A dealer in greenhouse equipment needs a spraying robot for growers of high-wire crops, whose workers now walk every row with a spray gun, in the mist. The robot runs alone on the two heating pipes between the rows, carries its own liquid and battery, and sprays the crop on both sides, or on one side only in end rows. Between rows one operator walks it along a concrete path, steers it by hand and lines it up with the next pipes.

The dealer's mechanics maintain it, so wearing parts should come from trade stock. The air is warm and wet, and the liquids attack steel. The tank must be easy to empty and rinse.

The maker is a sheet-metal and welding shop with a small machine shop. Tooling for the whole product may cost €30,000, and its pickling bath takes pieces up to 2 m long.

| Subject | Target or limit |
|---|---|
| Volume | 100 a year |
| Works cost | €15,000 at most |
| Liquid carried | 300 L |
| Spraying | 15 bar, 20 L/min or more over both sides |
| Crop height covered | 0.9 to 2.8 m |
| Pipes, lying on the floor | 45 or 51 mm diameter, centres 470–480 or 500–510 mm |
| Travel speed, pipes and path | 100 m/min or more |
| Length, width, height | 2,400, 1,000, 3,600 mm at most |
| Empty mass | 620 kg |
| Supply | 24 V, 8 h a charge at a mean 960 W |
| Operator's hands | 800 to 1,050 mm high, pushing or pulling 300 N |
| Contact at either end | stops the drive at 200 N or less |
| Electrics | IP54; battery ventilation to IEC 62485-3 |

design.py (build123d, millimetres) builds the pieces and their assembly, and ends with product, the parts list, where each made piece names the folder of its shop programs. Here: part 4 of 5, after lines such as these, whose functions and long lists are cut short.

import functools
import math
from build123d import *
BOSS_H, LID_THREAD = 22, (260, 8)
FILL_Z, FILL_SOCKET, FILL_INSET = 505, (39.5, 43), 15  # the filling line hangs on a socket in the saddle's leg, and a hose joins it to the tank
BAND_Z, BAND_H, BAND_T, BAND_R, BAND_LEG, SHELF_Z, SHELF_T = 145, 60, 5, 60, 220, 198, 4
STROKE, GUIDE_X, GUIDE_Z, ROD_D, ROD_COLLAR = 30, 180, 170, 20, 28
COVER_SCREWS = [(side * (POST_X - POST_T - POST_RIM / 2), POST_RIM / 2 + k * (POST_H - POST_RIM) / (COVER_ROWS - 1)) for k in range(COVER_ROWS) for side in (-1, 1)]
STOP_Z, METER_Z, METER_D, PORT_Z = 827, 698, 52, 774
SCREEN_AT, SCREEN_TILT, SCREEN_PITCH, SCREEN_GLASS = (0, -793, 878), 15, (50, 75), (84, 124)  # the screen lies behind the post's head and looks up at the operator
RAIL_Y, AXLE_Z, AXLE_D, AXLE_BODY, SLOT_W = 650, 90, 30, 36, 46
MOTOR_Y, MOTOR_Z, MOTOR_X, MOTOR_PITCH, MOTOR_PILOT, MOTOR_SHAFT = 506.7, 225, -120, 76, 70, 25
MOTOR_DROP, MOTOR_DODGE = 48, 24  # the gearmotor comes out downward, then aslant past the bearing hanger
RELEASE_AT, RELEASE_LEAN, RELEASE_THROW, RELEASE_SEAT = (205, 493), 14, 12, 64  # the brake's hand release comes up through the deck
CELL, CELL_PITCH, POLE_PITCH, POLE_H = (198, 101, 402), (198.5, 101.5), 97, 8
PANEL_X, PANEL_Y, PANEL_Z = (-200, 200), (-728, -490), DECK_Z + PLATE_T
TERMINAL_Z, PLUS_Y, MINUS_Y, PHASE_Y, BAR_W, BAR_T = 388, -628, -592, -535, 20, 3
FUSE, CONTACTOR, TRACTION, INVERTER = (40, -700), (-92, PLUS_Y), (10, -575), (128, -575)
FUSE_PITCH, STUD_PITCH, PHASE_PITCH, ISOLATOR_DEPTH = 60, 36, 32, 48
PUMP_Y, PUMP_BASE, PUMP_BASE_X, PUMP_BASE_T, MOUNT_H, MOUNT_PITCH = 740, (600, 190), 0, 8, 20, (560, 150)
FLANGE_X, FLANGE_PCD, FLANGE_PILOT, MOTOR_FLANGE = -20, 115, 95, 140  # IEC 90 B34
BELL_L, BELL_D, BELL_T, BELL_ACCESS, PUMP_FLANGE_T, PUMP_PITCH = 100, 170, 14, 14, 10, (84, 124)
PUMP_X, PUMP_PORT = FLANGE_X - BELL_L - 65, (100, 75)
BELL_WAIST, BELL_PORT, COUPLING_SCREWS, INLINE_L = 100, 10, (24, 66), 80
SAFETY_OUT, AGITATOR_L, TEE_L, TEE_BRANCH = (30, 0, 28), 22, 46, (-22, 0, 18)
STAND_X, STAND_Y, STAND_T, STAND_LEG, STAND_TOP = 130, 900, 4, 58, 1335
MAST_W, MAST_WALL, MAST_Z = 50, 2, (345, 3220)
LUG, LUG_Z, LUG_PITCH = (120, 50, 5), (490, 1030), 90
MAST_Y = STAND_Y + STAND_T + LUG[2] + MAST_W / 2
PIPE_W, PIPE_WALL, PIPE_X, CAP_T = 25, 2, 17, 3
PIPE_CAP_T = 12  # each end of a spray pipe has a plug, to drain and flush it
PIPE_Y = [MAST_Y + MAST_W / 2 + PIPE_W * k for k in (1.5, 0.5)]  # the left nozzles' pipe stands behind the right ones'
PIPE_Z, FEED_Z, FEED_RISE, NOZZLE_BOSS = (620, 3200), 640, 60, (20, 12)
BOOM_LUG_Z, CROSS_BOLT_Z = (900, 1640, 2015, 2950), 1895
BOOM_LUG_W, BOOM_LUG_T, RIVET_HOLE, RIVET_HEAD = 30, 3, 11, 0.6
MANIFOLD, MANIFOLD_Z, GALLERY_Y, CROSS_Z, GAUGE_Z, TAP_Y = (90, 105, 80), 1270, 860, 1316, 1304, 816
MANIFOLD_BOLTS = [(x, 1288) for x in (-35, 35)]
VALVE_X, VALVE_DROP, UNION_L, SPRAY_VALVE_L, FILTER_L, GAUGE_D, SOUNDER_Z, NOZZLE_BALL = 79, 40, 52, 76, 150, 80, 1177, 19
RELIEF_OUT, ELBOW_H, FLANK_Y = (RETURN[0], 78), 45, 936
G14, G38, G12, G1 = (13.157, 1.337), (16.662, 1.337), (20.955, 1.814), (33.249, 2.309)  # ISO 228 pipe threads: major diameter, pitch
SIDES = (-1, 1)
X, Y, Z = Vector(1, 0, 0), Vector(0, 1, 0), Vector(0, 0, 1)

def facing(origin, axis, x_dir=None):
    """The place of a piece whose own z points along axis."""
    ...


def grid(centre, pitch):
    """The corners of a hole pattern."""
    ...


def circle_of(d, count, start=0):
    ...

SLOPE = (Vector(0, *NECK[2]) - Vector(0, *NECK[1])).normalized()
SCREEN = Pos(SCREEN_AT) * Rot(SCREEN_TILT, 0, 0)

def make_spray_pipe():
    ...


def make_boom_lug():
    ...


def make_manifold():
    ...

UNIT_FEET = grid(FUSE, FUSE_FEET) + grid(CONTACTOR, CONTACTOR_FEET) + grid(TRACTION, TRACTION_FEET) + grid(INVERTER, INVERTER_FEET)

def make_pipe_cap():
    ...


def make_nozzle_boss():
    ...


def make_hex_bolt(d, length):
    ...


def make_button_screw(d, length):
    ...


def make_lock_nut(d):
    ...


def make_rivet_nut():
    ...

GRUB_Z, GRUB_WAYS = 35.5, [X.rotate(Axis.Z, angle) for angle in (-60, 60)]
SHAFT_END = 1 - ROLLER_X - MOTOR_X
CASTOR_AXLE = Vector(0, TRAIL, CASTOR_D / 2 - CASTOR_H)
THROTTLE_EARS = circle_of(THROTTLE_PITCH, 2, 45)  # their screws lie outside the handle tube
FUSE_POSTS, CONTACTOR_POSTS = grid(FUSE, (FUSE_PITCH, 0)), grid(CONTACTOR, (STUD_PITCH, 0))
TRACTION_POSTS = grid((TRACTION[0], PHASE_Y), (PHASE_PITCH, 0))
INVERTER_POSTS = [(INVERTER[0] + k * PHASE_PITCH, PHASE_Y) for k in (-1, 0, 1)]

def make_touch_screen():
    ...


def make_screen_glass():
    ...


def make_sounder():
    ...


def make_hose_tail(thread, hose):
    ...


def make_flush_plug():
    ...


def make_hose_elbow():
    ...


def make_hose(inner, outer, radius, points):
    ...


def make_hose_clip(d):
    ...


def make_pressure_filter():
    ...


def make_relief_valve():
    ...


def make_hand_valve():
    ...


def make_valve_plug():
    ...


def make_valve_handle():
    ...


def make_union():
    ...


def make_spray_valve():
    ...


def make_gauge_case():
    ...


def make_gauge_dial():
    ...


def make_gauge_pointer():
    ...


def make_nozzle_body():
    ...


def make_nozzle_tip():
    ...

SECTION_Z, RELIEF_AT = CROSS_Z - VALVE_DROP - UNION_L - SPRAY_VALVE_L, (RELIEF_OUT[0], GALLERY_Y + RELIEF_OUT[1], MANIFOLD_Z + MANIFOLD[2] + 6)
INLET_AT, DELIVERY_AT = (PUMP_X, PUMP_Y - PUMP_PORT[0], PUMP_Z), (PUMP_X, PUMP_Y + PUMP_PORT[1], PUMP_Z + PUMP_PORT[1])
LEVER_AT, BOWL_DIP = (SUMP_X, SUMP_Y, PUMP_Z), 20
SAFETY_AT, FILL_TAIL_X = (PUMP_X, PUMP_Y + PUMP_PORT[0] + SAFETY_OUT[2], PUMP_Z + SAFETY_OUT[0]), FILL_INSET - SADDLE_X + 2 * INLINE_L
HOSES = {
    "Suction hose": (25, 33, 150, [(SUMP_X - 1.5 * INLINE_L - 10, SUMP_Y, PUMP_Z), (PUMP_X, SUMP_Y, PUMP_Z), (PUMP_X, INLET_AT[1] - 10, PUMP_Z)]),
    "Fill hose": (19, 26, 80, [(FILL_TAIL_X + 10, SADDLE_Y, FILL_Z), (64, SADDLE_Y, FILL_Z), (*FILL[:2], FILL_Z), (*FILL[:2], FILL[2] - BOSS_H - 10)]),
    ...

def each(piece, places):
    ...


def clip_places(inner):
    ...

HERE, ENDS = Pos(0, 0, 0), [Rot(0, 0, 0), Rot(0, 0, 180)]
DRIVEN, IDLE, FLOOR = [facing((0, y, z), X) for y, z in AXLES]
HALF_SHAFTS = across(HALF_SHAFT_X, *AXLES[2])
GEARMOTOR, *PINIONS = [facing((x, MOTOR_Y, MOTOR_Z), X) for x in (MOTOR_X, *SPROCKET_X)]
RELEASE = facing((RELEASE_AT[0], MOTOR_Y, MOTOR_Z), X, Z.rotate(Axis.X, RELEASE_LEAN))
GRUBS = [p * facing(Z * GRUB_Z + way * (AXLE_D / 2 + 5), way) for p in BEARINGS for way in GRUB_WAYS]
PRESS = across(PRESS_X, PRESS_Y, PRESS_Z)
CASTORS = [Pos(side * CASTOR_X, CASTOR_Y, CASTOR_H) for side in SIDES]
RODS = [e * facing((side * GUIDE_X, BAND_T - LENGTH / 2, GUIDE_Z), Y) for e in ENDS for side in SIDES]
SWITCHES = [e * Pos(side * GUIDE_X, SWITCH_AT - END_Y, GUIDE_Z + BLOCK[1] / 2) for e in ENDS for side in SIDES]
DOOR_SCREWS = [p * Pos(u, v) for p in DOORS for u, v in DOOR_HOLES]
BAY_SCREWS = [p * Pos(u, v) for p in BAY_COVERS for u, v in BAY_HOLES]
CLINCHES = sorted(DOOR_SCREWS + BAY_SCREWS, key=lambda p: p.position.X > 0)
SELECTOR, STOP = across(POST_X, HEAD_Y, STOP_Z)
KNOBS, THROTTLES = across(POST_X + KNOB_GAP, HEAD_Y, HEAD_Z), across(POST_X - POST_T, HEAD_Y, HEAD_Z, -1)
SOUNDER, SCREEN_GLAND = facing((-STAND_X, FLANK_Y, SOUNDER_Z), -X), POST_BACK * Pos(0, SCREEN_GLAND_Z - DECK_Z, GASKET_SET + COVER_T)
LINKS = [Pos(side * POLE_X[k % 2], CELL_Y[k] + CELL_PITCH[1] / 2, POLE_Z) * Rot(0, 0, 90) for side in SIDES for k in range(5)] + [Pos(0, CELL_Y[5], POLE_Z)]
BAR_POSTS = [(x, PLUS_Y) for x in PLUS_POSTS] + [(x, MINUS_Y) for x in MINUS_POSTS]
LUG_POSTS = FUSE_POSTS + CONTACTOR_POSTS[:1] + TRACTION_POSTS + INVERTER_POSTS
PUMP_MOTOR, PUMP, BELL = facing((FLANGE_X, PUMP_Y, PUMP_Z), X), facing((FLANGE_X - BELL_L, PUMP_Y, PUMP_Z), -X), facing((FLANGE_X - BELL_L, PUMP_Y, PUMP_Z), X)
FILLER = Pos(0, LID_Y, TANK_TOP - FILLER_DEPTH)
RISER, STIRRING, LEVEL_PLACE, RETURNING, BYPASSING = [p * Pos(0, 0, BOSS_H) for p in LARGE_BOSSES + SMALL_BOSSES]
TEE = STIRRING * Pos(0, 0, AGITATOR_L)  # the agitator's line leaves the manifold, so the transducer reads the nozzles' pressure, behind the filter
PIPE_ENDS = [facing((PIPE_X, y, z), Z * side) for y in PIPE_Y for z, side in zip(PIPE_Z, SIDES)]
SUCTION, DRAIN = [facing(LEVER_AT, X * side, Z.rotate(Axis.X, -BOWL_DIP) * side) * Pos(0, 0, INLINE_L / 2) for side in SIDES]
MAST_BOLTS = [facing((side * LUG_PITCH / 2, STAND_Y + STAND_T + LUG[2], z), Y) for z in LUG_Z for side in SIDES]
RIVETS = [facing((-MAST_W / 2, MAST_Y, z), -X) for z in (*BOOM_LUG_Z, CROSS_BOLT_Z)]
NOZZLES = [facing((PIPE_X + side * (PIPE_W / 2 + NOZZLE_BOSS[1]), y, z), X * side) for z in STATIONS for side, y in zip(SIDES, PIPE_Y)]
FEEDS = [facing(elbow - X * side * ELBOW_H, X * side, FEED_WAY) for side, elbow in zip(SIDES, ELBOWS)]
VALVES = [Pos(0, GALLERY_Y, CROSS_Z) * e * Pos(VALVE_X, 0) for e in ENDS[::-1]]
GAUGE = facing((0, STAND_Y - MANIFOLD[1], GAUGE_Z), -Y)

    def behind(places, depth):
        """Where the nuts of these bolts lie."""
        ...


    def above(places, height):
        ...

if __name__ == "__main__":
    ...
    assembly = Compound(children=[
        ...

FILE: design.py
        *each(make_hex_bolt(10, 25), MAST_BOLTS),  # Mast bolt
        *each(make_lock_nut(10), behind(MAST_BOLTS, STAND_T + LUG[2])),  # Mast nut
        *each(make_rivet_nut(), RIVETS),  # Rivet nut
        *each(make_boom_lug(), [Pos(0, MAST_Y, p.position.Z) for p in RIVETS]),  # Boom lug
        *each(make_button_screw(8, 20), above(RIVETS[:-1], RIVET_HEAD + BOOM_LUG_T)),  # Boom screw
        RIVETS[-1] * Pos(0, 0, RIVET_HEAD + BOOM_LUG_T) * make_hex_bolt(8, 70),  # Cross bolt-1
        facing((MAST_W / 2, MAST_Y, CROSS_BOLT_Z), X) * make_lock_nut(8),  # Cross nut-1
        *each(make_spray_pipe(), [Pos(PIPE_X, y, PIPE_Z[0]) * e for y, e in zip(PIPE_Y, ENDS[::-1])]),  # Spray pipe
        *each(make_pipe_cap(), PIPE_ENDS),  # Pipe cap
        *each(make_flush_plug(), above(PIPE_ENDS, PIPE_CAP_T)),  # Flush plug
        *each(make_nozzle_boss(), behind(NOZZLES + FEEDS, 0)),  # Nozzle boss
        *each(make_nozzle_body(), NOZZLES),  # Nozzle body
        *each(make_nozzle_tip(), above(NOZZLES, NOZZLE_BALL)),  # Nozzle tip
        *each(make_hose_elbow(), FEEDS),  # Hose elbow
        Pos(0, GALLERY_Y, MANIFOLD_Z) * make_manifold(),  # Manifold-1
        *each(make_hex_bolt(8, 20), [facing((x, STAND_Y + STAND_T, z), Y) for x, z in MANIFOLD_BOLTS]),  # Manifold bolt
        Pos(0, GALLERY_Y, MANIFOLD_Z + MANIFOLD[2]) * make_relief_valve(),  # Relief valve-1
        facing((0, GALLERY_Y, MANIFOLD_Z), -Z) * make_pressure_filter(),  # Pressure filter-1
        *each(make_hand_valve(), VALVES),  # Hand valve
        *each(make_valve_plug(), VALVES),  # Valve plug
        *each(make_valve_handle(), VALVES),  # Valve handle
        *each(make_union(), behind(VALVES, VALVE_DROP)),  # Union
        *each(make_spray_valve(), [Pos(side * VALVE_X, GALLERY_Y, SECTION_Z + SPRAY_VALVE_L) for side in SIDES]),  # Spray valve
        GAUGE * make_gauge_case(),  # Gauge case-1
        GAUGE * make_gauge_dial(),  # Gauge dial-1
        GAUGE * Rot(0, 0, 225) * make_gauge_pointer(),  # Gauge pointer-1
        SOUNDER * make_sounder(),  # Sounder-1
        SCREEN * make_touch_screen(),  # Touch screen-1
        SCREEN * make_screen_glass(),  # Screen face-1
        *each(make_button_screw(5, 12), behind([SCREEN * Pos(u, v) for u, v in grid((0, 0), SCREEN_PITCH)], SHELF_T)),  # Screen screw
        *each(make_hose_tail(G1, 25), [SUCTION * Pos(0, 0, INLINE_L), facing(INLET_AT, -Y)]),  # Large hose tail
        *each(make_hose_tail(G12, 13), [Pos(DELIVERY_AT), RETURNING] + [facing(p, -Z) for p in ((0, GALLERY_Y, MANIFOLD_Z - FILTER_L), (0, TAP_Y, MANIFOLD_Z), (-VALVE_X, GALLERY_Y, SECTION_Z), (VALVE_X, GALLERY_Y, SECTION_Z), RELIEF_AT)]),  # Hose tail
        *each(make_hose_tail(G12, 13), [TEE * Pos(0, 0, TEE_L), BYPASSING, Pos(SAFETY_AT)]),  # Hose tail
        HERE * make_hose(*HOSES["Suction hose"]),  # Suction hose-1
        HERE * make_hose(*HOSES["Pressure hose"]),  # Pressure hose-1
        HERE * make_hose(*HOSES["Agitator hose"]),  # Agitator hose-1
        HERE * make_hose(*HOSES["Return hose"]),  # Return hose-1
        HERE * make_hose(*HOSES["Left hose"]),  # Left hose-1
        HERE * make_hose(*HOSES["Right hose"]),  # Right hose-1
        HERE * make_hose(*HOSES["Fill hose"]),  # Fill hose-1
        HERE * make_hose(*HOSES["Bypass hose"]),  # Bypass hose-1
        *each(make_hose_clip(33), clip_places(25)),  # Large hose clip
        *each(make_hose_clip(26), clip_places(19)),  # Fill hose clip
        *each(make_hose_clip(20), clip_places(13)),  # Hose clip
    ])

    def copies(name, first, last=None):
        """copies("Pin", 4) are Pin-1 to Pin-4; copies("Pin", 3, 4) are Pin-3 and Pin-4."""
        return [f"{name}-{k}" for k in (range(first, last + 1) if last else range(1, first + 1))]

    def made(material, finish, *names):
        return {name: {"folder": name.lower().replace(" ", "_"), "material": material, "finish": finish} for name in names}

    def standard(size, *names):
        return {name: {"bought": size} for name in names}

    def bought(name, material, finish, grams, *threads, **more):
        return {"bought": name, "material": material, "finish": finish, "grams": grams, **({"threads": list(threads)} if threads else {}), **more}

    def thread(male, size, start, way, length):
        return {"male": male, "d": size[0], "pitch": size[1], "from": list(start), "to": list(Vector(start) + way * length)}

    def stud(size, length=12):
        return thread(True, size, (0, 0, 0), -Z, length)

    def port(size, start, way, length=15):
        return thread(False, size, start, way, length)

    def posts(centre, places):
        return [port(M6, (x - centre[0], y - centre[1], TERMINAL_Z - PANEL_Z), -Z, 14) for x, y in places]

    M3, M4, M5, M6, M8, M10, M22 = (3, 0.5), (4, 0.7), (5, 0.8), (6, 1), (8, 1.25), (10, 1.5), (22, 1.5)
    S235, INOX, YELLOW, BLACK = "mild steel S235", "stainless steel 304", "#e8b412 paint", "#1e2123 paint"
    DRIVE_UNIT = "gear motor 24 V 1 kW 3000 rpm IP65 with planetary gearbox 10:1, spring-applied brake 8 N m with latching hand release, and encoder"
    DIFFERENTIAL_UNIT = "bevel differential gearbox 300 N m, sealed and greased, with keyed hollow shafts of bore 30 and a sprocket 08B-1 of 29 teeth"
    FLANGE_UNIT, CASTOR_UNIT = "two-bolt flange bearing unit of the UCFL206 pattern, sealed, with grub screws", "self-centring swivel castor with spring and cam, top plate 140 x 110, 125 x 50 polyurethane, 400 kg"
    SWITCH_UNIT, THROTTLE_UNIT = "plunger limit switch M14, 1 NC, 24 V 4 A, IP67", "hollow-shaft Hall throttle sensor 5 V, sprung to the middle, with a separate off-neutral contact, stops at 40 degrees each way, IP67"
    STOP_UNIT, SELECTOR_UNIT = "emergency stop actuator 22 mm, 40 mm head, twist release", "selector switch actuator 22 mm, 2 positions"
    MOTOR_UNIT, PUMP_UNIT = "induction motor IEC 90S B34, 1.1 kW 1450 rpm, 3 x 16 V 55 A, IP55", "twin diaphragm pump 30 L/min 20 bar with pulsation damper and two delivery ports"
    VALVE_UNIT, THREE_WAY_UNIT, LID_UNIT = "angle plug valve G1/2, quarter turn, 40 bar", "manual three-way ball valve G1, L port, a quarter turn each way from shut, with swivel spigot in the middle", "screw lid 280 with threaded ring, gasket and a breather whose float shuts against surge"
    GAUGE_UNIT, NOZZLE_UNIT, SCREEN_UNIT = "liquid-filled pressure gauge 80, 0 to 25 bar, G1/4 at the back", "swivel flat-fan nozzle G1/4, 80 degrees, 1.75 L/min at 15 bar, with sieve and anti-drip valve, 15 degrees each way", "touch screen 5.7 inch, 24 V 6 W, RS-485, M12 socket, IP66"
    FLANGE_PORTS = [port(M8, (x, y, 0), Z, 16) for x, y in circle_of(FLANGE_PCD, 4, 45)]
    PUMP_MIDDLE = FLANGE_X - BELL_L - PUMP_X

    pieces = {
        **made(S235, BLACK, "Deck", "Deck corner", "Side member", "Nose member", "Tail member", "Front member", "Cross member", "Battery well", "Pin hanger", "Motor plate", "Handle seat", "Castor seat", "Castor web", "Stand seat", "Pin plate", "Bearing hanger",
               "Box front", "Box back", "Box side", "Partition", "Seal ledge", "Tray boss", "Tank saddle", "Tie bridge", "Door", "Chain guard", "Sensor bracket", "Crate shell", "Crate end", "Battery clamp", "Pump base", "Stand foot", "Stand"),
        **made(S235, YELLOW, "Bumper band", "Bumper shelf", "Post foot", "Left post side", "Right post side", "Post front", "Post hood", "Post frame", "Post cover", "Handle loop", "Loop gusset", "Screen bracket"), **made("steel DC01", BLACK, "Battery cover"),
        **made(INOX, "stainless steel", "Tray", "Tray corner", "Far tray corner", "Tray bearer", "Hatch", "Guide rod", "Throttle spindle", "Mast", "Mast cap", "Mast lug", "Spray pipe", "Boom lug", "Pipe cap", "Nozzle boss", "Roller pin", "Pin spacer", "Bumper spring"),
        **made("steel C45", "zinc steel", "Driven axle", "Idle axle", "Half shaft", "Rail roller", "Pressure roller", "Gauge ring", "End washer"), **made(S235, "zinc steel", "Nut plate"),
        **made("aluminium 6061-T6", "aluminium", "Wheel hub", "Bell housing", "Mounting plate"),
        **made("acetal (POM)", "black plastic", "Guide block", "Throttle knob", "Throttle bush"),
        **made("HDPE", "#f7dc14 plastic", "Tank", "Sump", "Large tank boss", "Small tank boss"),
        **made("rubber EPDM", "black rubber", "Corner pad", "Post gasket"), **made("foam", "black rubber", "Cabinet seal", "Door gasket"), **made("acrylic", "black plastic", "Number plate"),
        **made("copper", "copper", "Plus bar", "Minus bar"), **made("brass C360", "brass", "Manifold"), **made("FR4", "green plastic", "Control board"),

        # Screws in tapped holes are set with thread locker, except at the terminals; pipe threads with sealant
        **standard("ISO4017 M14x35", "Bearing bolt"),
        **standard("ISO4017 M10x30", "Castor bolt"), **standard("ISO4017 M10x25", "End screw", "Stand bolt", "Mast bolt"), **standard("ISO4017 M10x20", "Foot bolt"), **standard("ISO7040 M10", "Castor nut", "Mast nut"),
        **standard("ISO4017 M8x100", "Block bolt"), **standard("ISO4017 M8x70", "Cross bolt"), **standard("ISO4017 M8x30", "Motor foot bolt"), **standard("ISO4017 M8x20", "Gearbox bolt", "Clamp bolt", "Manifold bolt"), **standard("ISO4017 M8x16", "Rod screw"),
        **standard("ISO7040 M8", "Block nut", "Clamp nut", "Mount nut", "Motor foot nut", "Cross nut"), **standard("ISO7089 M8", "Gearbox washer", "Block washer"),
        **standard("ISO4762 M8x25", "Bell screw"), **standard("ISO7380 M8x20", "Boom screw"), **standard("ISO7380 M8x16", "Tray screw"), **standard("ISO7380 M8x12", "Hatch screw"),
        **standard("ISO4017 M6x20", "Bracket bolt"), **standard("ISO4017 M6x12", "Terminal screw", "Isolator screw"), **standard("ISO4017 M6x10", "Plate screw"), **standard("ISO7040 M6", "Bracket nut"),
        **standard("ISO4017 M5x8", "Guard bolt"), **standard("ISO4017 M5x10", "Pin bolt"),
        **standard("ISO7380 M5x12", "Screen screw", "Cover screw", "Door screw"), **standard("ISO7380 M5x8", "Battery cover screw"), **standard("ISO4762 M5x12", "Unit screw"), **standard("ISO4762 M5x16", "Socket screw"), **standard("ISO7040 M5", "Socket nut"), **standard("CLINCH M5", "Clinch nut"),
        **standard("ISO7380 M4x12", "Throttle screw"), **standard("ISO4762 M3x6", "Board screw"), **standard("ISO4762 M3x8", "Resistor screw"), **standard("ISO4026 M6x12", "Coupling screw"), **standard("ISO4026 M6x5", "Grub screw"), **standard("ISO4026 M5x16", "Knob screw"), **standard("BEARING 6004", "Inner ring", "Outer ring"),
        "Key": bought("feather key 8 x 7 x 40, round ends", "steel C45", "steel", 17),
        "Roller key": bought("feather key 12 x 8 x 40, round ends", "steel C45", "steel", 28),
        "Short key": bought("feather key 12 x 8 x 25, round ends", "steel C45", "steel", 17),
        "Roller collar": bought("one-piece clamp collar 40 x 60 x 15 with its M6 screw", "steel C45", "zinc steel", 180),
        "Door spacer": bought("spacer 5.3 x 10 x 4, stainless", INOX, "stainless steel", 1.8),
        "Deck plug": bought("rubber blanking plug for a 14 hole in 3 sheet", "rubber", "#b8962a plastic", 1.5),
        "Clamp collar": bought("one-piece clamp collar 30 x 54 x 15 with its M6 screw", "steel C45", "zinc steel", 180),
        "Rivet nut": bought("blind rivet nut M8, reduced head, sheet 0.5-3, stainless", INOX, "stainless steel", 5.3, port(M8, (0, 0, -8.4), -Z, 8)),
        "Lead hanger": bought("weld-on staple 50 x 16 of 5 wire, stainless", INOX, "stainless steel", 9),
        "Rod washer": bought("heavy washer M8, 30 x 3, stainless", INOX, "stainless steel", 15),
        "Standoff": bought("brass board standoff M3, 12 high, male and female", "brass", "brass", 2.5, stud(M3, 6), port(M3, (0, 0, 12), -Z, 7)),
        "Panel nut": bought("panel nut M22 x 1.5", "brass", "chrome", 8, port(M22, (0, 0, 0), Z, 5)),
        "Frame grommet": bought("rubber grommet for a 54 hole in 5 plate", "rubber", "black rubber", 7),
        "Deck grommet": bought("rubber grommet for a 32 hole in 3 sheet", "rubber", "black rubber", 3),
        "Wide grommet": bought("rubber grommet for a 50 hole in 3 sheet", "rubber", "black rubber", 5),
        "Plate grommet": bought("rubber grommet for a 32 hole in 8 plate", "rubber", "black rubber", 4),
        "Small gland": bought("cable gland M20 x 1.5, nylon, IP68", "pa6", "black plastic", 11, stud((20, 1.5), 9)),
        "Small gland nut": bought("gland locknut M20 x 1.5", "pa6", "black plastic", 2, port((20, 1.5), (0, 0, 0), Z, 5)),
        "Large gland": bought("cable gland M25 x 1.5 with multi-hole seal, nylon, IP68", "pa6", "black plastic", 16, stud((25, 1.5), 9)),
        "Drive gland": bought("cable gland M25 x 1.5 with seal for four cables of 4 to 5, nylon, IP68", "pa6", "black plastic", 18, stud((25, 1.5), 9)),
        "Loom gland": bought("cable gland M25 x 1.5 with seal for one cable of 7 to 10 and three of 4 to 5.5, nylon, IP68", "pa6", "black plastic", 17, stud((25, 1.5), 9)),
        "Screen gland": bought("cable gland M16 x 1.5, nylon, IP68", "pa6", "black plastic", 7, stud((16, 1.5), 9)),
        "Screen gland nut": bought("gland locknut M16 x 1.5", "pa6", "black plastic", 1.5, port((16, 1.5), (0, 0, 0), Z, 5)),
        "Large gland nut": bought("gland locknut M25 x 1.5", "pa6", "black plastic", 3, port((25, 1.5), (0, 0, 0), Z, 5)),

        "Gearbox": bought(DRIVE_UNIT, "aluminium", "grey paint", 2600, *[port(M8, (x, y, 0), Z, 16) for x, y in grid((0, 0), (MOTOR_PITCH, MOTOR_PITCH))]),
        "Gearbox output": bought(DRIVE_UNIT, "steel", "steel", 1800, port(M10, (0, 0, SHAFT_END), Z, 22)),
        "Drive stator": bought(DRIVE_UNIT, "steel", "dark grey paint", 7600),
        "Drive rotor": bought(DRIVE_UNIT, "steel", "copper", 4400),
        "Drive brake": bought(DRIVE_UNIT, "steel", "zinc steel", 1500),
        "Release ring": bought(DRIVE_UNIT, "steel", "zinc steel", 300, port(M8, (RELEASE_SEAT, 0, 0), -X, 14)),
        "Release rod": bought("lever handle M8, 100 long, with ball knob", "zinc steel", "red plastic", 65, stud(M8)),
        "Drive encoder": bought(DRIVE_UNIT, "aluminium", "aluminium", 200),
        "Motor sprocket": bought("sprocket 08B-1, 19 teeth, hub 60 x 28, bore 25, keyway 8", "steel C45", "steel", 590),
        "Axle sprocket": bought("sprocket 08B-1, 19 teeth, hub 60 x 28, bore 40, keyway 12", "steel C45", "steel", 420),
        "Transfer sprocket": bought("sprocket 08B-1, 14 teeth, bore 25, keyway 8", "steel C45", "steel", 230),
        "Differential case": bought(DIFFERENTIAL_UNIT, "steel", "grey steel", 5400),
        "Left side gear": bought(DIFFERENTIAL_UNIT, "steel", "steel", 1500),
        "Right side gear": bought(DIFFERENTIAL_UNIT, "steel", "steel", 1400),
        "First chain": bought("roller chain 08B-1, simplex, 50 pitches", "steel", "grey steel", 445),
        "Second chain": bought("roller chain 08B-1, simplex, 46 pitches, to the differential", "steel", "grey steel", 410),
        "Bearing housing": bought(FLANGE_UNIT, "cast iron", "green paint", 790),
        "Bearing insert": bought(FLANGE_UNIT, "bearing steel 100Cr6", "bright steel", 140, *[port(M6, Z * GRUB_Z + way * AXLE_D / 2, way, 4.8) for way in GRUB_WAYS]),
        "Tyre": bought("press-on tyre 250 x 50, polyurethane cast on a steel band of bore 190, 900 kg", "polyurethane", "#a8521e plastic", 2200),
        "Castor plate": bought(CASTOR_UNIT, "zinc steel", "zinc steel", 1000),
        "Castor fork": bought(CASTOR_UNIT, "zinc steel", "zinc steel", 800),
        "Castor wheel": bought(CASTOR_UNIT, "polyurethane", "dark grey plastic", 600),
        "Rail sensor": bought("inductive sensor M30, 22 mm range, 24 V, NPN, M12 socket", "brass", "chrome", 130, thread(True, (30, 1.5), (0, 0, -28), Z, 53)),
        "Sensor nut": bought("sensor nut M30 x 1.5", "brass", "chrome", 17, port((30, 1.5), (0, 0, 0), Z, 5)),
        "Bumper switch": bought(SWITCH_UNIT, "zinc", "blue paint", 120, stud((14, 1), 13)),
        "Switch plunger": bought(SWITCH_UNIT, INOX, "stainless steel", 8),

        "Loop plug": bought("rubber end plug for tube 33.7 x 2", "rubber", "black rubber", 9),
        "Throttle sensor": bought(THROTTLE_UNIT, "pa6", "black plastic", 45, *[port(M4, (u, v, 0), Z, 11) for u, v in THROTTLE_EARS]),
        "Throttle rotor": bought(THROTTLE_UNIT, "pa6", "white plastic", 6),
        "Stop collar": bought(STOP_UNIT, "zinc", "chrome", 50, stud(M22, 16)),
        "Stop head": bought(STOP_UNIT, "pa6", "red plastic", 14),
        "Stop contacts": bought("contact block 2 NC, positive opening, 24 V 6 A, with holder", "pa6", "grey plastic", 34, port(M22, (0, 0, -10), -Z, 6)),
        "Selector collar": bought(SELECTOR_UNIT, "zinc", "chrome", 50, stud(M22, 16)),
        "Selector knob": bought(SELECTOR_UNIT, "pa6", "black plastic", 10),
        "Selector contacts": bought("contact block 1 NO, 24 V 6 A, with holder", "pa6", "grey plastic", 28, port(M22, (0, 0, -10), -Z, 6)),
        "Push button": bought("stainless push button 22 mm, momentary, 24 V 5 A, IP67", INOX, "chrome", 45, stud(M22, 20)),
        "Spray button": bought("stainless push button 19 mm, momentary, 24 V 2 A, IP67", INOX, "chrome", 25, stud((19, 1), 20)),
        "Button nut": bought("panel nut M19 x 1", "brass", "chrome", 4, port((19, 1), (0, 0, 0), Z, 4)),
        "Key switch": bought("key switch 22 mm, 24 V 10 A, with its key", "pa6", "black plastic", 50, stud(M22, 20)),
        "Breather": bought("breather plug M22 x 1.5", "pa6", "black plastic", 8, stud(M22, 10)),
        "Battery meter": bought("charge indicator 52 mm, 24 V", "ABS", "black plastic", 90, stud((METER_D, 1.5), 20)),
        "Meter ring": bought("instrument ring nut M52 x 1.5", "pa6", "black plastic", 8, port((METER_D, 1.5), (0, 0, 0), Z, 8)),
        "Main fuse": bought("fuse holder with 150 A strip fuse and 4 A control fuse, 32 V", "pa6", "black plastic", 180, *posts(FUSE, FUSE_POSTS)),
        "Contactor": bought("contactor 150 A, coil 24 V 10 W, with a mirror contact", "pa6", "dark grey plastic", 420, *posts(CONTACTOR, CONTACTOR_POSTS)),
        "Precharge resistor": bought("wirewound resistor 33 ohm 25 W in an aluminium housing", "aluminium", "aluminium", 14),
        "Traction drive": bought("four-quadrant motor controller 24 V, 60 A, 150 A peak, RS-485, with a key supply for its logic and an enable input for each direction", "aluminium", "blue plastic", 550, *posts(TRACTION, TRACTION_POSTS + [(TRACTION[0], y) for y in (PLUS_Y, MINUS_Y)])),
        "Pump inverter": bought("three-phase inverter 24 V, 80 A, 180 A peak, RS-485, with a key supply for its logic", "aluminium", "blue plastic", 1300, *posts(INVERTER, INVERTER_POSTS + [(INVERTER[0], y) for y in (PLUS_Y, MINUS_Y)])),
        "Isolator knob": bought("rotary handle of the isolator switch", "pa6", "black plastic", 60, stud(M22, 14)),
        "Isolator body": bought("isolator switch 48 V 200 A with auxiliary contact 6 A", "pa6", "black plastic", 220, port(M22, (0, 0, 0), -Z, 14), *[port(M6, (side * STUD_PITCH / 2, 0, -ISOLATOR_DEPTH), Z, 14) for side in SIDES]),
        "Cell": bought("lead-acid traction cell 5 PzS 400, 2 V 400 Ah, with float plug", "PP", "light grey plastic", 22900, *[port(M10, (side * POLE_PITCH / 2, 0, CELL[2] + POLE_H), -Z, 22) for side in SIDES]),
        "Cell link": bought("insulated intercell link 35 mm2", "copper", "black plastic", 70),
        "Battery fuse": bought("insulated intercell link with sealed fuse 200 A, 32 V", "copper", "red plastic", 110),
        "Pole screw": bought("insulated pole screw M10 x 20, head moulded in plastic", "steel", "black plastic", 26, stud(M10, 20)),
        "Watering line": bought("battery watering hose 6 x 10 with six barbed tees and a quick coupling", "rubber EPDM", "black rubber", 70, flexible=True),
        "Battery socket": bought("panel socket SB175, 2 poles, 175 A", "PC", "black plastic", 160),
        "Battery plug": bought("plug SB175 with grip boot, 2 poles, 175 A", "PC", "black plastic", 220),
        "Sounder": bought("warning sounder 24 V 1 W, IP66", "ABS", "dark grey plastic", 130, stud(M22, 14)),
        "Touch screen": bought(SCREEN_UNIT, "PC", "grey plastic", 650, *[port(M5, (u, v, 0), Z, 10) for u, v in grid((0, 0), SCREEN_PITCH)]),
        "Screen face": bought(SCREEN_UNIT, "PC", "#16222e plastic", 20),

        "Tank strap": bought("rubber tie-down strap 30 x 3 with eyelets", "rubber EPDM", "black rubber", 160),
        "Lid ring": bought(LID_UNIT, "PP", "black plastic", 450, thread(True, LID_THREAD, (0, 0, 12), Z, 26)),
        "Lid": bought(LID_UNIT, "PP", "#2b2c2e plastic", 750, port(LID_THREAD, (0, 0, 12), Z, 26)),
        "Ring screw": {"bought": "TAPPING 3.5x13"},
        "Three-way valve": bought(THREE_WAY_UNIT, "PP", "black plastic", 220, thread(True, G1, (0, 0, INLINE_L / 2), Z, 12), *[port(G1, X * side * INLINE_L / 2, X * -side) for side in SIDES]),
        "Three-way lever": bought(THREE_WAY_UNIT, "PP", "red plastic", 50),
        "Strainer": bought("suction strainer G1, 50 mesh, with swivel spigot", "PP", "black plastic", 380, stud(G1), port(G1, (0, 0, INLINE_L), -Z)),
        "Check valve": bought("non-return valve G1", "PP", "grey plastic", 110, stud(G1), port(G1, (0, 0, INLINE_L), -Z)),
        "Flow meter": bought("turbine flow meter G1, NPN pulse output, 24 V", "pa6", "black plastic", 160, stud(G1), port(G1, (0, 0, INLINE_L), -Z)),
        "Cam lock": bought("cam-lock adapter G1", "PP", "black plastic", 40, stud(G1)),
        **{name: bought("cam-lock cap 1 inch with gasket and two clamp arms", "PP", "black plastic", 60) for name in ("Drain cap", "Fill cap")},
        "Fill socket": bought("weld-in pipe socket G1 x 43 to DIN 2986, stainless", INOX, "stainless steel", 125, port(G1, (0, 0, 0), Z, FILL_SOCKET[1])),

        "Fill hose tail": bought("hose tail G1, hose 19", "PP", "black plastic", 20, stud(G1)),
        "Fill hose clip": bought("bolt hose clip 25 to 27, stainless", INOX, "stainless steel", 13),
        "Fill riser": bought("standpipe G1, 25 x 380, with tail for hose 19", "PP", "grey plastic", 80, stud(G1)),
        "Agitator": bought("injector agitator G1/2, 5 L/min at 15 bar", "PP", "black plastic", 30, stud(G12), port(G12, (0, 0, AGITATOR_L), -Z)),
        "Sensor tee": bought("gauge tee G1/2 with a G1/4 branch, 40 bar", "brass", "brass", 180, stud(G12), port(G12, (0, 0, TEE_L), -Z), port(G14, TEE_BRANCH, X, 14)),
        "Safety valve": bought("angle safety valve G1/2, 30 L/min, set to 18 bar", "brass", "brass", 450, stud(G12), port(G12, SAFETY_OUT, -X)),
        "Flush plug": bought("screw plug G3/8 with hexagon socket and FKM seal", "brass", "brass", 24, stud(G38, 10)),
        "Level switch": bought("upright float switch G1/2, 24 V", "PP", "white plastic", 30, stud(G12)),
        "Rubber mount": bought("rubber buffer mount 30 x 20 M8, two studs 20 mm", "zinc steel", "black rubber", 50, stud(M8, 20), thread(True, M8, (0, 0, MOUNT_H), Z, 20)),
        "Pump motor": bought(MOTOR_UNIT, "aluminium", "#3a5f8a paint", 8600, *FLANGE_PORTS),
        "Pump rotor": bought(MOTOR_UNIT, "steel", "steel", 3900),
        "Coupling": bought("jaw coupling 55, bores 24 with keyways", "aluminium", "aluminium", 350, *[port(M6, (0, 27.5, z), -Y, 12.2) for z in COUPLING_SCREWS]),
        "Pump": bought(PUMP_UNIT, "aluminium", "dark grey paint", 4600, port(G1, (-PUMP_PORT[0], 0, PUMP_MIDDLE), X), port(G12, (PUMP_PORT[1], -PUMP_PORT[1], PUMP_MIDDLE), Y), port(G12, (PUMP_PORT[0], 0, PUMP_MIDDLE), -X)),
        "Pump crank": bought(PUMP_UNIT, "steel", "steel", 420),
        "Transducer": bought("pressure transducer G1/4, 0 to 25 bar, 24 V, M12 socket", INOX, "stainless steel", 80, stud(G14)),
        "Pressure filter": bought("in-line pressure filter G1/2, 80 mesh, 40 bar", "brass", "brass", 750, stud(G12), port(G12, (0, 0, FILTER_L), -Z)),
        "Relief valve": bought("pressure relief valve G1/2, set to 16 bar", "brass", "brass", 1500, stud(G12), port(G12, (*RELIEF_OUT, 6), Z)),
        "Hand valve": bought(VALVE_UNIT, "brass", "brass", 620, thread(True, G12, (MANIFOLD[0] / 2 - VALVE_X, 0, 0), -X, 12), port(G12, (0, 0, -VALVE_DROP), Z)),
        "Valve plug": bought(VALVE_UNIT, "brass", "chrome", 130),
        "Valve handle": bought(VALVE_UNIT, "pa6", "black plastic", 50),
        "Union": bought("straight union G1/2, male both ends", "brass", "brass", 190, stud(G12), thread(True, G12, (0, 0, UNION_L), Z, 12)),
        "Spray valve": bought("solenoid valve 2/2 G1/2, shut at rest, 20 bar, 24 V 10 W, FKM", "brass", "black plastic", 600, port(G12, (0, 0, 0), -Z), port(G12, (0, 0, -SPRAY_VALVE_L), Z)),
        "Gauge case": bought(GAUGE_UNIT, INOX, "chrome", 320, stud(G14)),
        "Gauge dial": bought(GAUGE_UNIT, "aluminium", "#e6e2d0 paint", 15),
        "Gauge pointer": bought(GAUGE_UNIT, "aluminium", "black paint", 1),
        "Nozzle body": bought(NOZZLE_UNIT, "brass", "brass", 50, stud(G14, 10)),
        "Nozzle tip": bought(NOZZLE_UNIT, "brass", "brass", 18),
        "Hose elbow": bought("long swivel hose elbow G1/4, hose 13, 25 bar", "brass", "brass", 130, stud(G14, 10)),
        "Hose tail": bought("hose tail G1/2, hose 13, 25 bar", "brass", "brass", 70, stud(G12)),
        "Large hose tail": bought("hose tail G1, hose 25", "brass", "brass", 130, stud(G1)),
        "Hose clip": bought("bolt hose clip 19 to 21, stainless", INOX, "stainless steel", 11),
        "Large hose clip": bought("bolt hose clip 32 to 35, stainless", INOX, "stainless steel", 15),
        **{name: bought(f"reinforced hose {inner} x {outer}, 20 bar, {name.lower()}", "rubber EPDM", "#1d4f91 plastic" if name == "Agitator hose" else "black rubber",
                        round(sum(map(math.dist, way, way[1:])) * (outer ** 2 - inner ** 2) / 1000), flexible=True) for name, (inner, outer, _, way) in HOSES.items()},
    }

    def joined(kind, one, *others):
        return [[other, one, kind] for other in others]

    HOSE_ENDS = [("Suction hose-1", "Large hose tail-1"), ("Suction hose-1", "Large hose tail-2"), ("Fill hose-1", "Fill hose tail-1"), ("Fill hose-1", "Fill riser-1"), ("Pressure hose-1", "Hose tail-1"), ("Pressure hose-1", "Hose tail-3"), ("Agitator hose-1", "Hose tail-4"),
                 ("Agitator hose-1", "Hose tail-8"), ("Return hose-1", "Hose tail-7"), ("Return hose-1", "Hose tail-2"), ("Left hose-1", "Hose tail-5"), ("Left hose-1", "Hose elbow-1"), ("Right hose-1", "Hose tail-6"), ("Right hose-1", "Hose elbow-2"),
                 ("Bypass hose-1", "Hose tail-10"), ("Bypass hose-1", "Hose tail-9")]
    HOSE_CLIPS = copies("Large hose clip", 2) + copies("Fill hose clip", 2) + copies("Hose clip", 12)
    CLINCH_NUTS, DOOR_SPACERS, DOOR_BOLTS, BAY_BOLTS = [(copies(name, len(places) // 2), copies(name, len(places) // 2 + 1, len(places)))  # left and right
                                                        for name, places in (("Clinch nut", CLINCHES), ("Door spacer", DOOR_SCREWS), ("Door screw", DOOR_SCREWS), ("Battery cover screw", BAY_SCREWS))]
    UNDER_BRIDGES, TOP_BRIDGES, SADDLE_BRIDGES, STAND_BRIDGES, POST_BRIDGES = [copies("Tie bridge", *span) for span in ((1, 16), (17, 17), (18, 19), (20, 23), (24, 26))]
    joins = [  # steel is MAG-welded, tight round the cabinet and the post and in stitches along other long seams; stainless is TIG-welded, with 309L where it meets steel; the tank's sump and bosses are spin-welded
        *joined("weld", "Deck-1", *copies("Deck corner", 4), *copies("Side member", 2), *copies("Cross member", 3), "Nose member-1", "Tail member-1", "Front member-1", "Motor plate-1", "Box front-1", "Box back-1", *copies("Box side", 2), "Partition-1", "Tank saddle-1", *UNDER_BRIDGES, *TOP_BRIDGES),
        *[j for k in (1, 2) for j in joined("weld", f"Side member-{k}", *copies("Cross member", 3), "Front member-1", "Tail member-1") + joined("weld", f"Box side-{k}", "Box front-1", "Box back-1", "Partition-1", *copies("Tray boss", 4)[k - 1::2])], *joined("weld", "Box back-1", *copies("Tray boss", 5, 6)),
        *joined("weld", "Seal ledge-1", "Box front-1", "Partition-1", *copies("Box side", 2)), *joined("weld", "Tank saddle-1", "Fill socket-1", *SADDLE_BRIDGES), *joined("weld", "Battery well-1", *copies("Cross member", 2)), *joined("weld", "Motor plate-1", *copies("Cross member", 2, 3)),
        *joined("weld", "Cross member-1", *copies("Pin hanger", 2)), ["Tie bridge-27", "Partition-1", "weld"], ["Lead hanger-1", "Box front-1", "weld"],
        *joined("weld", "Cross member-2", *copies("Bearing hanger", 2)), ["Screen bracket-1", "Post cover-1", "weld"],
        *joined("clamp", "Driven axle-1", *copies("Roller collar", 4)), *joined("clamp", "Idle axle-1", *copies("Roller collar", 5, 8)), *[[f"Clamp collar-{k}", f"Half shaft-{k}", "clamp"] for k in (1, 2)],
        *[j for member in ("Nose member-1", "Front member-1") for j in joined("weld", member, "Handle seat-1", *copies("Castor seat", 2), *copies("Castor web", 2))],
        *[j for k in (1, 2) for j in joined("weld", f"Castor web-{k}", "Deck-1", f"Castor seat-{k}") + joined("weld", f"Stand seat-{k}", "Cross member-3", "Tail member-1")],
        *joined("glue", "Deck-1", *copies("Corner pad", 4), "Number plate-1"),
        *[j for k in (1, 2) for j in joined("press", f"Box side-{k}", *CLINCH_NUTS[k - 1]) + joined("glue", f"Door-{k}", f"Door gasket-{k}", *DOOR_SPACERS[k - 1])],
        *[j for k in (1, 2) for j in joined("weld", f"Bumper band-{k}", f"Bumper shelf-{k}", *copies("Guide rod", 2 * k - 1, 2 * k)) + joined("press", f"Wheel hub-{k}", f"Tyre-{k}") + joined("press", f"Handle loop-{k}", f"Loop plug-{k}")
          + joined("weld", f"Handle loop-{k}", "Loop gusset-1") + joined("press", f"Pressure roller-{k}", *copies("Outer ring", 2 * k - 1, 2 * k))],
        *[j for k, side in enumerate(("Left post side-1", "Right post side-1"), 1) for j in joined("weld", side, "Post foot-1", "Post front-1", "Post hood-1", f"Handle loop-{k}", "Post frame-1")],
        *[j for wall in ("Post front-1", "Post frame-1") for j in joined("weld", wall, "Post foot-1", "Post hood-1")], *joined("weld", "Left post side-1", *POST_BRIDGES),
        *joined("weld", "Crate shell-1", *copies("Crate end", 2)), *joined("rests", "Crate shell-1", *copies("Cell", 12)), *[[f"Watering line-{k // 6 + 1}", f"Cell-{k + 1}", "press"] for k in range(12)],
        *joined("weld", "Tray-1", *copies("Tray corner", 2), *copies("Far tray corner", 2), "Tray bearer-1"), ["Cabinet seal-1", "Tray-1", "glue"], ["Tank-1", "Tray-1", "rests"], ["Tank-1", "Tank saddle-1", "rests"],
        *joined("weld", "Tank-1", "Sump-1", "Large tank boss-1", *copies("Small tank boss", 4)), ["Fill cap-1", "Cam lock-1", "clamp"], ["Drain cap-1", "Cam lock-2", "clamp"], *joined("weld", "Stand-1", "Stand foot-1", *STAND_BRIDGES),
        *joined("weld", "Mast-1", "Mast cap-1", *copies("Mast lug", 2)), *joined("crimp", "Mast-1", *copies("Rivet nut", 5)), *joined("weld", "Spray pipe-2", "Spray pipe-1", *copies("Boom lug", 5)),
        *[j for k in (1, 2) for j in joined("weld", f"Spray pipe-{k}", *copies("Pipe cap", 2 * k - 1, 2 * k), *copies("Nozzle boss", 16)[k - 1::2])],
        *[j for clip, (hose, tail) in zip(HOSE_CLIPS, HOSE_ENDS) for j in joined("clamp", hose, clip) + joined("press", tail, hose)],
        *joined("press", "Gauge dial-1", "Gauge case-1", "Gauge pointer-1"),  # the pointer turns with the pressure on the gauge's own movement
        ["Battery plug-1", "Battery socket-1", "press"],  # its contact springs hold it, and it is pulled by hand for charging
    ]

    def on_axle(k):
        return [c for name, count in (("Roller key", 2), ("Bearing insert", 2), ("Rail roller", 2), ("Gauge ring", 2), ("Roller collar", 4), ("Grub screw", 4), ("End washer", 1), ("End screw", 1)) for c in copies(name, count * (k - 1) + 1, count * k)]

    HANDS, BUMPERS = ((1, "left"), (2, "right")), ((1, "near bumper"), (2, "far bumper"))
    bodies = {
        "chassis": ["Deck-1"], "travel": ["Gearbox output-1", "Motor sprocket-1", "Transfer sprocket-1", "End washer-5", "End screw-5"], "drive rotor": ["Drive rotor-1"], "brake release": ["Release ring-1", "Release rod-1"],
        "rail axle": ["Driven axle-1", "Axle sprocket-1", "Short key-1", *on_axle(1)], "idle axle": ["Idle axle-1", *on_axle(2)], "floor axle": ["Differential case-1"],
        **{f"{hand} wheel": [f"{hand.title()} side gear-1", *[f"{name}-{k}" for name in ("Half shaft", "Wheel hub", "Tyre", "Clamp collar")], *[f"{name}-{k + 2}" for name in ("End washer", "End screw")],
                             *copies("Key", 2 * k - 1, 2 * k), *[c for n in (k + 4, k + 6) for c in (f"Bearing insert-{n}", *copies("Grub screw", 2 * n - 1, 2 * n))]] for k, hand in HANDS},
        **{f"{hand} pressure roller": [f"Pressure roller-{k}", *copies("Outer ring", 2 * k - 1, 2 * k)] for k, hand in HANDS},
        **{f"{hand} castor": [f"Castor fork-{k}"] for k, hand in HANDS}, **{f"{hand} castor wheel": [f"Castor wheel-{k}"] for k, hand in HANDS},
        **{name: [f"Bumper band-{k}", f"Bumper shelf-{k}", *[c for part in ("Guide rod", "Rod washer", "Rod screw") for c in copies(part, 2 * k - 1, 2 * k)]] for k, name in BUMPERS},
        **{f"plunger {k}": [f"Switch plunger-{k}"] for k in range(1, 5)},
        "pump": ["Pump rotor-1", "Coupling-1", "Pump crank-1", *copies("Coupling screw", 2)],
        **{f"{hand} throttle": [f"{name}-{k}" for name in ("Throttle spindle", "Throttle rotor", "Throttle knob", "Knob screw")] for k, hand in HANDS},
        "stop button": ["Stop head-1"], "selector": ["Selector knob-1"], "three-way valve": ["Three-way lever-1"], "lid": ["Lid-1"],
        **{f"{hand} valve": [f"Valve plug-{k}", f"Valve handle-{k}"] for k, hand in HANDS},
        **{f"nozzle {k}": [f"Nozzle tip-{k}"] for k in range(1, len(NOZZLES) + 1)},
    }

    def joint(name, place, axis, kind="hinge", on="chassis", **more):
        return {"name": name, "type": kind, "on": on, "moves": name, "at": list(place.position), "axis": list(axis), **more}

    joints = [
        joint("travel", GEARMOTOR, -X), joint("drive rotor", GEARMOTOR * Pos(0, 0, 210), -X), joint("rail axle", DRIVEN, -X), joint("idle axle", IDLE, -X), joint("floor axle", FLOOR, -X),
        # In a turn one floor wheel gains on the differential's case what the other loses
        *[joint(f"{hand} wheel", HALF_SHAFTS[k - 1], -X, on="floor axle") for k, hand in HANDS],
        joint("brake release", RELEASE, -X, range=[0, RELEASE_THROW], holds_by=["Drive brake-1", "Release ring-1"]),
        *[joint(f"{hand} pressure roller", PRESS[k - 1], -X) for k, hand in HANDS],
        *[joint(f"{hand} castor", CASTORS[k - 1], Z) for k, hand in HANDS], *[joint(f"{hand} castor wheel", CASTORS[k - 1] * Pos(CASTOR_AXLE), -X, on=f"{hand} castor") for k, hand in HANDS],
        *[joint(name, RODS[2 * k - 1], Y * (3 - 2 * k), "slide", range=[0, STROKE]) for k, name in BUMPERS],
        *[joint(f"plunger {k}", place, Z, "slide", range=[0, 4]) for k, place in enumerate(SWITCHES, 1)],
        joint("pump", PUMP_MOTOR, X),
        # A throttle keeps no setting: the spring in its sensor returns it to the middle
        *[joint(f"{hand} throttle", KNOBS[k - 1], -X, range=[-40, 40], holds_by=[f"Throttle sensor-{k}", f"Throttle rotor-{k}"]) for k, hand in HANDS],
        joint("stop button", STOP, -X, "slide", range=[0, 5], holds_by=["Stop collar-1", "Stop head-1"]), joint("selector", SELECTOR, X, range=[0, 90], holds_by=["Selector collar-1", "Selector knob-1"]),
        joint("lid", FILLER, Z, "screw", pitch=LID_THREAD[1], range=[0, 1440], comes_out=True),
        joint("three-way valve", Pos(LEVER_AT), Z, range=[0, 180], holds_by=["Three-way valve-1", "Three-way lever-1"]),  # 0 to the pump, 90 shut, 180 to the drain
        *[joint(f"{hand} valve", VALVES[k - 1], Z * (3 - 2 * k), range=[0, 90], holds_by=[f"Hand valve-{k}", f"Valve plug-{k}"]) for k, hand in HANDS],
        *[joint(f"nozzle {k}", place, Y * (-1) ** (k + 1), range=[-15, 15], holds_by=[f"Nozzle body-{k}", f"Nozzle tip-{k}"]) for k, place in enumerate(above(NOZZLES, NOZZLE_BALL), 1)],
    ]

    def put(names, *moves):
        """A step of the order; the moves lead from the copies' place outward."""
        step = {"put": [names] if isinstance(names, str) else names}
        if len(moves) == 1:
            return {**step, "from": list(moves[0].normalized()), "travel": moves[0].length}
        return {**step, "path": [list(move) for move in moves]} if moves else step

    def pairs(names, travel):
        """Copies that alternate left and right come from their own side."""
        return [put(names[0::2], X * -travel), put(names[1::2], X * travel)]

    def aside(name, steps, *moves):
        return [{"group": name, "steps": steps}, put("@" + name, *moves)]

    def laid(name):
        # Chains are laid on and closed by a joining link, hoses are pushed on, and the strap is stretched over
        return {"put": [name], "in_place": "threaded"}

    def rail_axle(k, name, keys, sprockets=()):
        collars = copies("Roller collar", 4 * k - 3, 4 * k)
        return aside(name.lower(), [put(name + "-1"), *pairs(collars[0::2], 210), put(keys, Y * 20), *[put(s, X * -240) for s in sprockets], *pairs(copies("Rail roller", 2 * k - 1, 2 * k), 160),
                                    *pairs(copies("Gauge ring", 2 * k - 1, 2 * k), 100), *pairs(collars[1::2], 80)], Z * -180)

    def bumper(k, name):
        out, two, four = Y * (2 * k - 3), (2 * k - 1, 2 * k), (4 * k - 3, 4 * k)
        return [put(copies("Guide block", *two), Z * -120), put(copies("Block bolt", *four), out * 110), put(copies("Block washer", *four), out * -20), put(copies("Block nut", *four), out * -20),
                *aside(name, [put(f"Bumper band-{k}"), put(copies("Guide rod", *two), out * -40), put(f"Bumper shelf-{k}", Z * 30), put(copies("Bumper spring", *two), out * -200)], out * 230),
                put(copies("Rod washer", *two), out * -20), put(copies("Rod screw", *two), out * -25),
                *[put([f"Bumper switch-{n}", f"Switch plunger-{n}"], Z * 25, X * SWITCHES[n - 1].position.X / -2, Z * -250) for n in two]]

    def throttle(k):
        out, down = X * (2 * k - 3), (Y * 15, Z * -150, Y * 80)
        return [put([f"Throttle sensor-{k}", f"Throttle rotor-{k}"], out * -30, *down), *[put(f"Throttle screw-{2 * k - n}", out * 14, Y * side * 60) for n, side in enumerate(SIDES)], put(f"Throttle knob-{k}", out * 4, Z * 90), put(f"Throttle spindle-{k}", out * -50, *down)]

    SPRAY_OUT, SCREEN_OUT = X.cross(SLOPE), SCREEN.z_axis.direction
    order = [
        put("Deck-1"), put(copies("Deck corner", 4), Z * -130), put(UNDER_BRIDGES, Z * -30), put(TOP_BRIDGES, Z * 30),
        *aside("nose frame", [put("Handle seat-1"), put(["Nose member-1", "Front member-1"], Z * -30), put(copies("Castor seat", 2), Z * -70), *pairs(copies("Castor web", 2), 20)], Z * -200),
        put(copies("Cross member", 3) + ["Tail member-1"], Z * -130), put(["Battery well-1", "Motor plate-1", *copies("Stand seat", 2), *copies("Pin hanger", 2), *copies("Bearing hanger", 2)], Z * -260), put(copies("Side member", 2), Z * -260),
        put(["Box front-1", "Box back-1", "Partition-1", "Tank saddle-1"], Z * 30), *pairs(SADDLE_BRIDGES, -30), *pairs(copies("Box side", 2), 30), *pairs(copies("Tray boss", 6), 20), put("Seal ledge-1", Z * 30),
        put("Tie bridge-27", Y * 30), put("Lead hanger-1", X * 20), put("Fill socket-1", X * -30),
        *pairs(copies("Corner pad", 2), 180), *pairs(["Corner pad-4", "Corner pad-3"], 180), put("Number plate-1", Y * -20), put(copies("Deck plug", 2), Z * 15),
        *[put(nuts, X * side * -15) for nuts, side in zip(CLINCH_NUTS, SIDES)], put(copies("Frame grommet", 9), Y * 15), put([*copies("Deck grommet", 3), "Wide grommet-1", "Plate grommet-2"], Z * 15), put(copies("Deck grommet", 4, 5), Y * 15), put("Plate grommet-1", X * 15),
        put(copies("Small gland", 2), Z * 20), put(copies("Small gland nut", 2), Z * -12), put([*copies("Small gland", 3, 4), *copies("Large gland", 2), "Drive gland-1", *copies("Loom gland", 2)], Z * -60, X * 40, Z * -220), put(copies("Small gland nut", 3, 4), Z * 40, X * -30, Z * 200), put(copies("Large gland nut", 5), Z * 40, (X - Y) * 30, Z * 200),
        put(copies("Rubber mount", 4), Z * 30), put(copies("Mount nut", 4), Z * -250),

        *[s for k, hand in HANDS for out in [X * (2 * k - 3)] for s in (
            *aside(f"{hand} pressure roller", [put(f"Pressure roller-{k}"), put([f"Inner ring-{2 * k - 1}", f"Outer ring-{2 * k - 1}"], out * -20), put([f"Inner ring-{2 * k}", f"Outer ring-{2 * k}"], out * 20),
                                               put(f"Pin spacer-{2 * k - 1}", out * -20), put(f"Pin spacer-{2 * k}", out * 20)], Z * -110), put(f"Roller pin-{k}", out * 120), put(f"Pin plate-{k}", Z * 15))], *pairs(copies("Pin bolt", 4), 20),
        put(["Gearbox-1", "Gearbox output-1", "Drive stator-1", "Drive rotor-1", "Drive brake-1", "Release ring-1", "Drive encoder-1"], X * 8, Z * -MOTOR_DROP, (Y - Z) * MOTOR_DODGE, Z * -180), put("Release rod-1", RELEASE.x_axis.direction * 60),
        put(copies("Gearbox washer", 4), X * -15), put(copies("Gearbox bolt", 4), X * -30), put("Transfer sprocket-1", X * -65), put("Motor sprocket-1", X * -40),
        *rail_axle(1, "Driven axle", [*copies("Roller key", 2), "Short key-1"], ["Axle sprocket-1"]), *rail_axle(2, "Idle axle", copies("Roller key", 3, 4)),
        *aside("floor axle", [put(["Differential case-1", "Left side gear-1", "Right side gear-1"]), *[s for k, hand in HANDS for out in [X * (2 * k - 3)] for s in aside(
            f"{hand} half shaft", [put(f"Half shaft-{k}"), put([f"Bearing housing-{k + 6}", f"Bearing insert-{k + 6}"], out * -260), put(f"Clamp collar-{k}", out * -200), put(f"Key-{2 * k - 1}", Y * 20)], out * 180)]], Z * -200),
        put(copies("Nut plate", 7, 8), Z * -100), *[put(copies("Bearing bolt", k, k + 1), X * side * 38, Z * -100) for k, side in zip((13, 15), SIDES)],
        *[put([f"Bearing housing-{k}", f"Bearing insert-{k}"], X * (-1) ** k * 110) for k in range(1, 7)],
        put(copies("Nut plate", 6), Z * -100), *[put([f"Bearing bolt-{k}" for k in range(1, 13) if (k - 1) // 2 % 2 == n], X * (2 * n - 1) * 50) for n in (0, 1)],
        put("End washer-5", X * -20), put("End screw-5", X * -35), laid("First chain-1"), laid("Second chain-1"), put("Chain guard-1", X * -100, Z * -150), put(copies("Guard bolt", 2), X * -150),
        put(["Key-2", "Key-4"], Y * 20), *[s for k, hand in HANDS for s in aside(f"{hand} wheel", [put(f"Wheel hub-{k}"), put(f"Tyre-{k}", X * (2 * k - 3) * 60)], X * (2 * k - 3) * 70)],
        *[put(names, X * side * travel) for name, travel in (("End washer", 20), ("End screw", 35)) for names, side in zip((copies(name, 3), f"{name}-4"), SIDES)],
        *[put(f"Grub screw-{k}", p.z_axis.direction * 80) for k, p in enumerate(GRUBS, 1)],
        *[put([f"Castor plate-{k}", f"Castor fork-{k}", f"Castor wheel-{k}"], Z * -80) for k, _ in HANDS], put(copies("Castor bolt", 8), Z * -35), *[put(copies("Castor nut", 4 * k - 3, 4 * k), Z * 25, X * (3 - 2 * k) * 200, Z * -200) for k, _ in HANDS],
        *[s for k in (1, 2) for s in aside(f"rail sensor {k}", [put(f"Sensor bracket-{k}"), put(f"Rail sensor-{k}", Z * 40), put(f"Sensor nut-{k}", Z * 50), put(f"Sensor nut-{k + 2}", Z * -35)], Z * -110)],
        put(copies("Bracket bolt", 4), X * -25), put(copies("Bracket nut", 4), X * 15, Z * 40, X * 150, Z * -180),

        *aside("handle", [
            put("Post foot-1"), put("Post front-1", Z * 30), put("Left post side-1", X * -30), put(POST_BRIDGES, X * 20), put("Right post side-1", X * 30), put("Post hood-1", Z * 80),
            put("Handle loop-1", (Z - X) * 80), put("Handle loop-2", (Z + X) * 80), put("Loop gusset-1", Z * 10, Y * 80), put("Post frame-1", Y * 30), put("Loop plug-1", X * 16), put("Loop plug-2", X * -16),
            *pairs(copies("Throttle bush", 2), 6), *[s for k, _ in HANDS for s in throttle(k)], put(copies("Knob screw", 2), Y * 40),
            put(["Selector collar-1", "Selector knob-1"], X * -25), put(["Stop collar-1", "Stop head-1"], X * 25), put("Breather-1", X * 20), put("Spray button-1", SPRAY_OUT * 36), put("Battery meter-1", Y * -50),
            put("Panel nut-1", X * 30, Y * 80), put(["Panel nut-2", "Panel nut-3"], X * -30, Y * 80), put("Button nut-1", SPRAY_OUT * -35), put("Meter ring-1", Y * 100), put("Selector contacts-1", X * 10, Y * 20, X * 10, Y * 60), put("Stop contacts-1", X * -10, Y * 20, X * -10, Y * 60)], Z * 40),
        put(copies("Foot bolt", 4), Z * -30), put("Hatch-1", Z * 250), put(copies("Hatch screw", 2), Z * 20),
        put([*copies("Push button", 2), "Key switch-1", "Isolator knob-1"], Y * -40), put(copies("Panel nut", 4, 6), Y * 45, X * 30, Z * 220), put("Isolator body-1", Y * 20), put(copies("Isolator screw", 2), Y * 15),
        *aside("switchgear", [put("Mounting plate-1"), put(["Main fuse-1", "Contactor-1", "Traction drive-1", "Pump inverter-1", "Precharge resistor-1"], Z * 30), put(copies("Unit screw", len(UNIT_FEET)) + copies("Resistor screw", 2) + copies("Standoff", 4), Z * 70),
                              put(["Plus bar-1", "Minus bar-1", "Control board-1"], Z * 70), put(copies("Terminal screw", len(BAR_POSTS + LUG_POSTS)) + copies("Board screw", 4), Z * 70)], Z * 10, Y * 38, Z * 220),
        put(copies("Plate screw", 4), Z * -20), put("Battery socket-1", Z * 30), put(copies("Socket screw", 2), Z * 50), put(copies("Socket nut", 2), Z * -250),

        *aside("pump set", [put(["Pump motor-1", "Pump rotor-1"]), put("Coupling-1", X * -50), put("Bell housing-1", X * -110), put(copies("Bell screw", 4), X * -130), put(["Pump-1", "Pump crank-1"], X * -50), put(copies("Bell screw", 5, 8), X * -160),
                            put(copies("Coupling screw", 2), Z * 50), put("Large hose tail-2", Y * -20), put("Hose tail-1", Z * 20),
                            put("Pump base-1", Z * -30), *[put(copies("Motor foot nut", 4)[k::2], Y * side * 40) for k, side in enumerate(SIDES)], put(copies("Motor foot bolt", 4), Z * -40)], Z * 60),
        put(copies("Mount nut", 5, 8), Z * 250),
        *aside("stand", [put("Stand foot-1"), put("Stand-1", Z * 30), put(STAND_BRIDGES[:2], X * -20), put(STAND_BRIDGES[2:], Y * -20)], Z * 30), put(copies("Stand bolt", 4), Z * 30),
        put("Sounder-1", X * -20), put("Panel nut-7", X * 15), put("Safety valve-1", Y * 20), put("Hose tail-10", Z * 20),
        *aside("manifold", [put("Manifold-1"), *[put([f"Hand valve-{k}", f"Valve plug-{k}", f"Valve handle-{k}"], X * (2 * k - 3) * 20) for k, _ in HANDS], put(["Gauge case-1", "Gauge dial-1", "Gauge pointer-1"], Y * -20), put("Relief valve-1", Z * 20),
                            put(["Hose tail-4", *copies("Union", 2)], Z * -20), put(["Pressure filter-1", *copies("Spray valve", 2)], Z * -20), put(["Hose tail-3", *copies("Hose tail", 5, 7)], Z * -20)], Z * 300),
        put(copies("Manifold bolt", 2), Y * 30),
        *aside("mast", [
            put("Mast-1"), put("Mast cap-1", Z * 10), put(copies("Mast lug", 2), Y * -20), put(copies("Rivet nut", 5), X * -25),
            *aside("boom", [put("Spray pipe-2"), put("Spray pipe-1", Y * 20), *[put(f"Pipe cap-{k}", Z * (-1) ** k * 10) for k in range(1, 5)], *pairs(copies("Nozzle boss", 16), 20), put(copies("Boom lug", 5), X * -20),
                            *pairs(copies("Hose elbow", 2), 20), *[put(f"Flush plug-{k}", Z * (-1) ** k * 15) for k in range(1, 5)]], X * -5, Y * 60),
            put([*copies("Boom screw", 4), "Cross bolt-1"], X * -80), put("Cross nut-1", X * 25)], Y * 80),
        put(copies("Mast bolt", 4), Y * 120), put(copies("Mast nut", 4), Y * -25),
        *[s for k, name in BUMPERS for s in bumper(k, name)],

        *aside("battery", [put("Crate shell-1"), put("Crate end-1", Y * -20), put("Crate end-2", Y * 20), *[put(cell, Z * 450) for cell in copies("Cell", 12)], put([*copies("Cell link", len(LINKS) - 1), "Battery fuse-1"], Z * 40), put(copies("Pole screw", 2 * len(LINKS) + 2), Z * 40)], Z * 480),
        put(copies("Battery clamp", 2), Z * 230), put(copies("Clamp bolt", 2), Z * 230), put(copies("Clamp nut", 2), Z * -20), *map(laid, copies("Watering line", 2)), put("Battery plug-1", Z * 40),  # it stays unplugged until all is wired
        put("Post gasket-1", Y * 20), *aside("post cover", [put("Post cover-1"), put("Screen bracket-1", Y * 20), put("Screen gland-1", Y * 20), put("Screen gland nut-1", Y * -20)], Y * 20), put(copies("Cover screw", len(COVER_SCREWS)), Y * 15),
        put(["Touch screen-1", "Screen face-1"], Z * 100), put(copies("Screen screw", 4), SCREEN_OUT * -20),
        *[s for k, hand in HANDS for out in [X * (2 * k - 3)] for s in (*aside(f"{hand} door", [put(f"Door-{k}"), put([f"Door gasket-{k}", *DOOR_SPACERS[k - 1]], out * -20)], out * 30), put(DOOR_BOLTS[k - 1], out * 20))],
        *aside("tray", [put("Tray-1"), put(copies("Tray corner", 2) + copies("Far tray corner", 2), Z * 20), put("Tray bearer-1", Z * -40), put("Cabinet seal-1", Z * -40)], Z * 60),
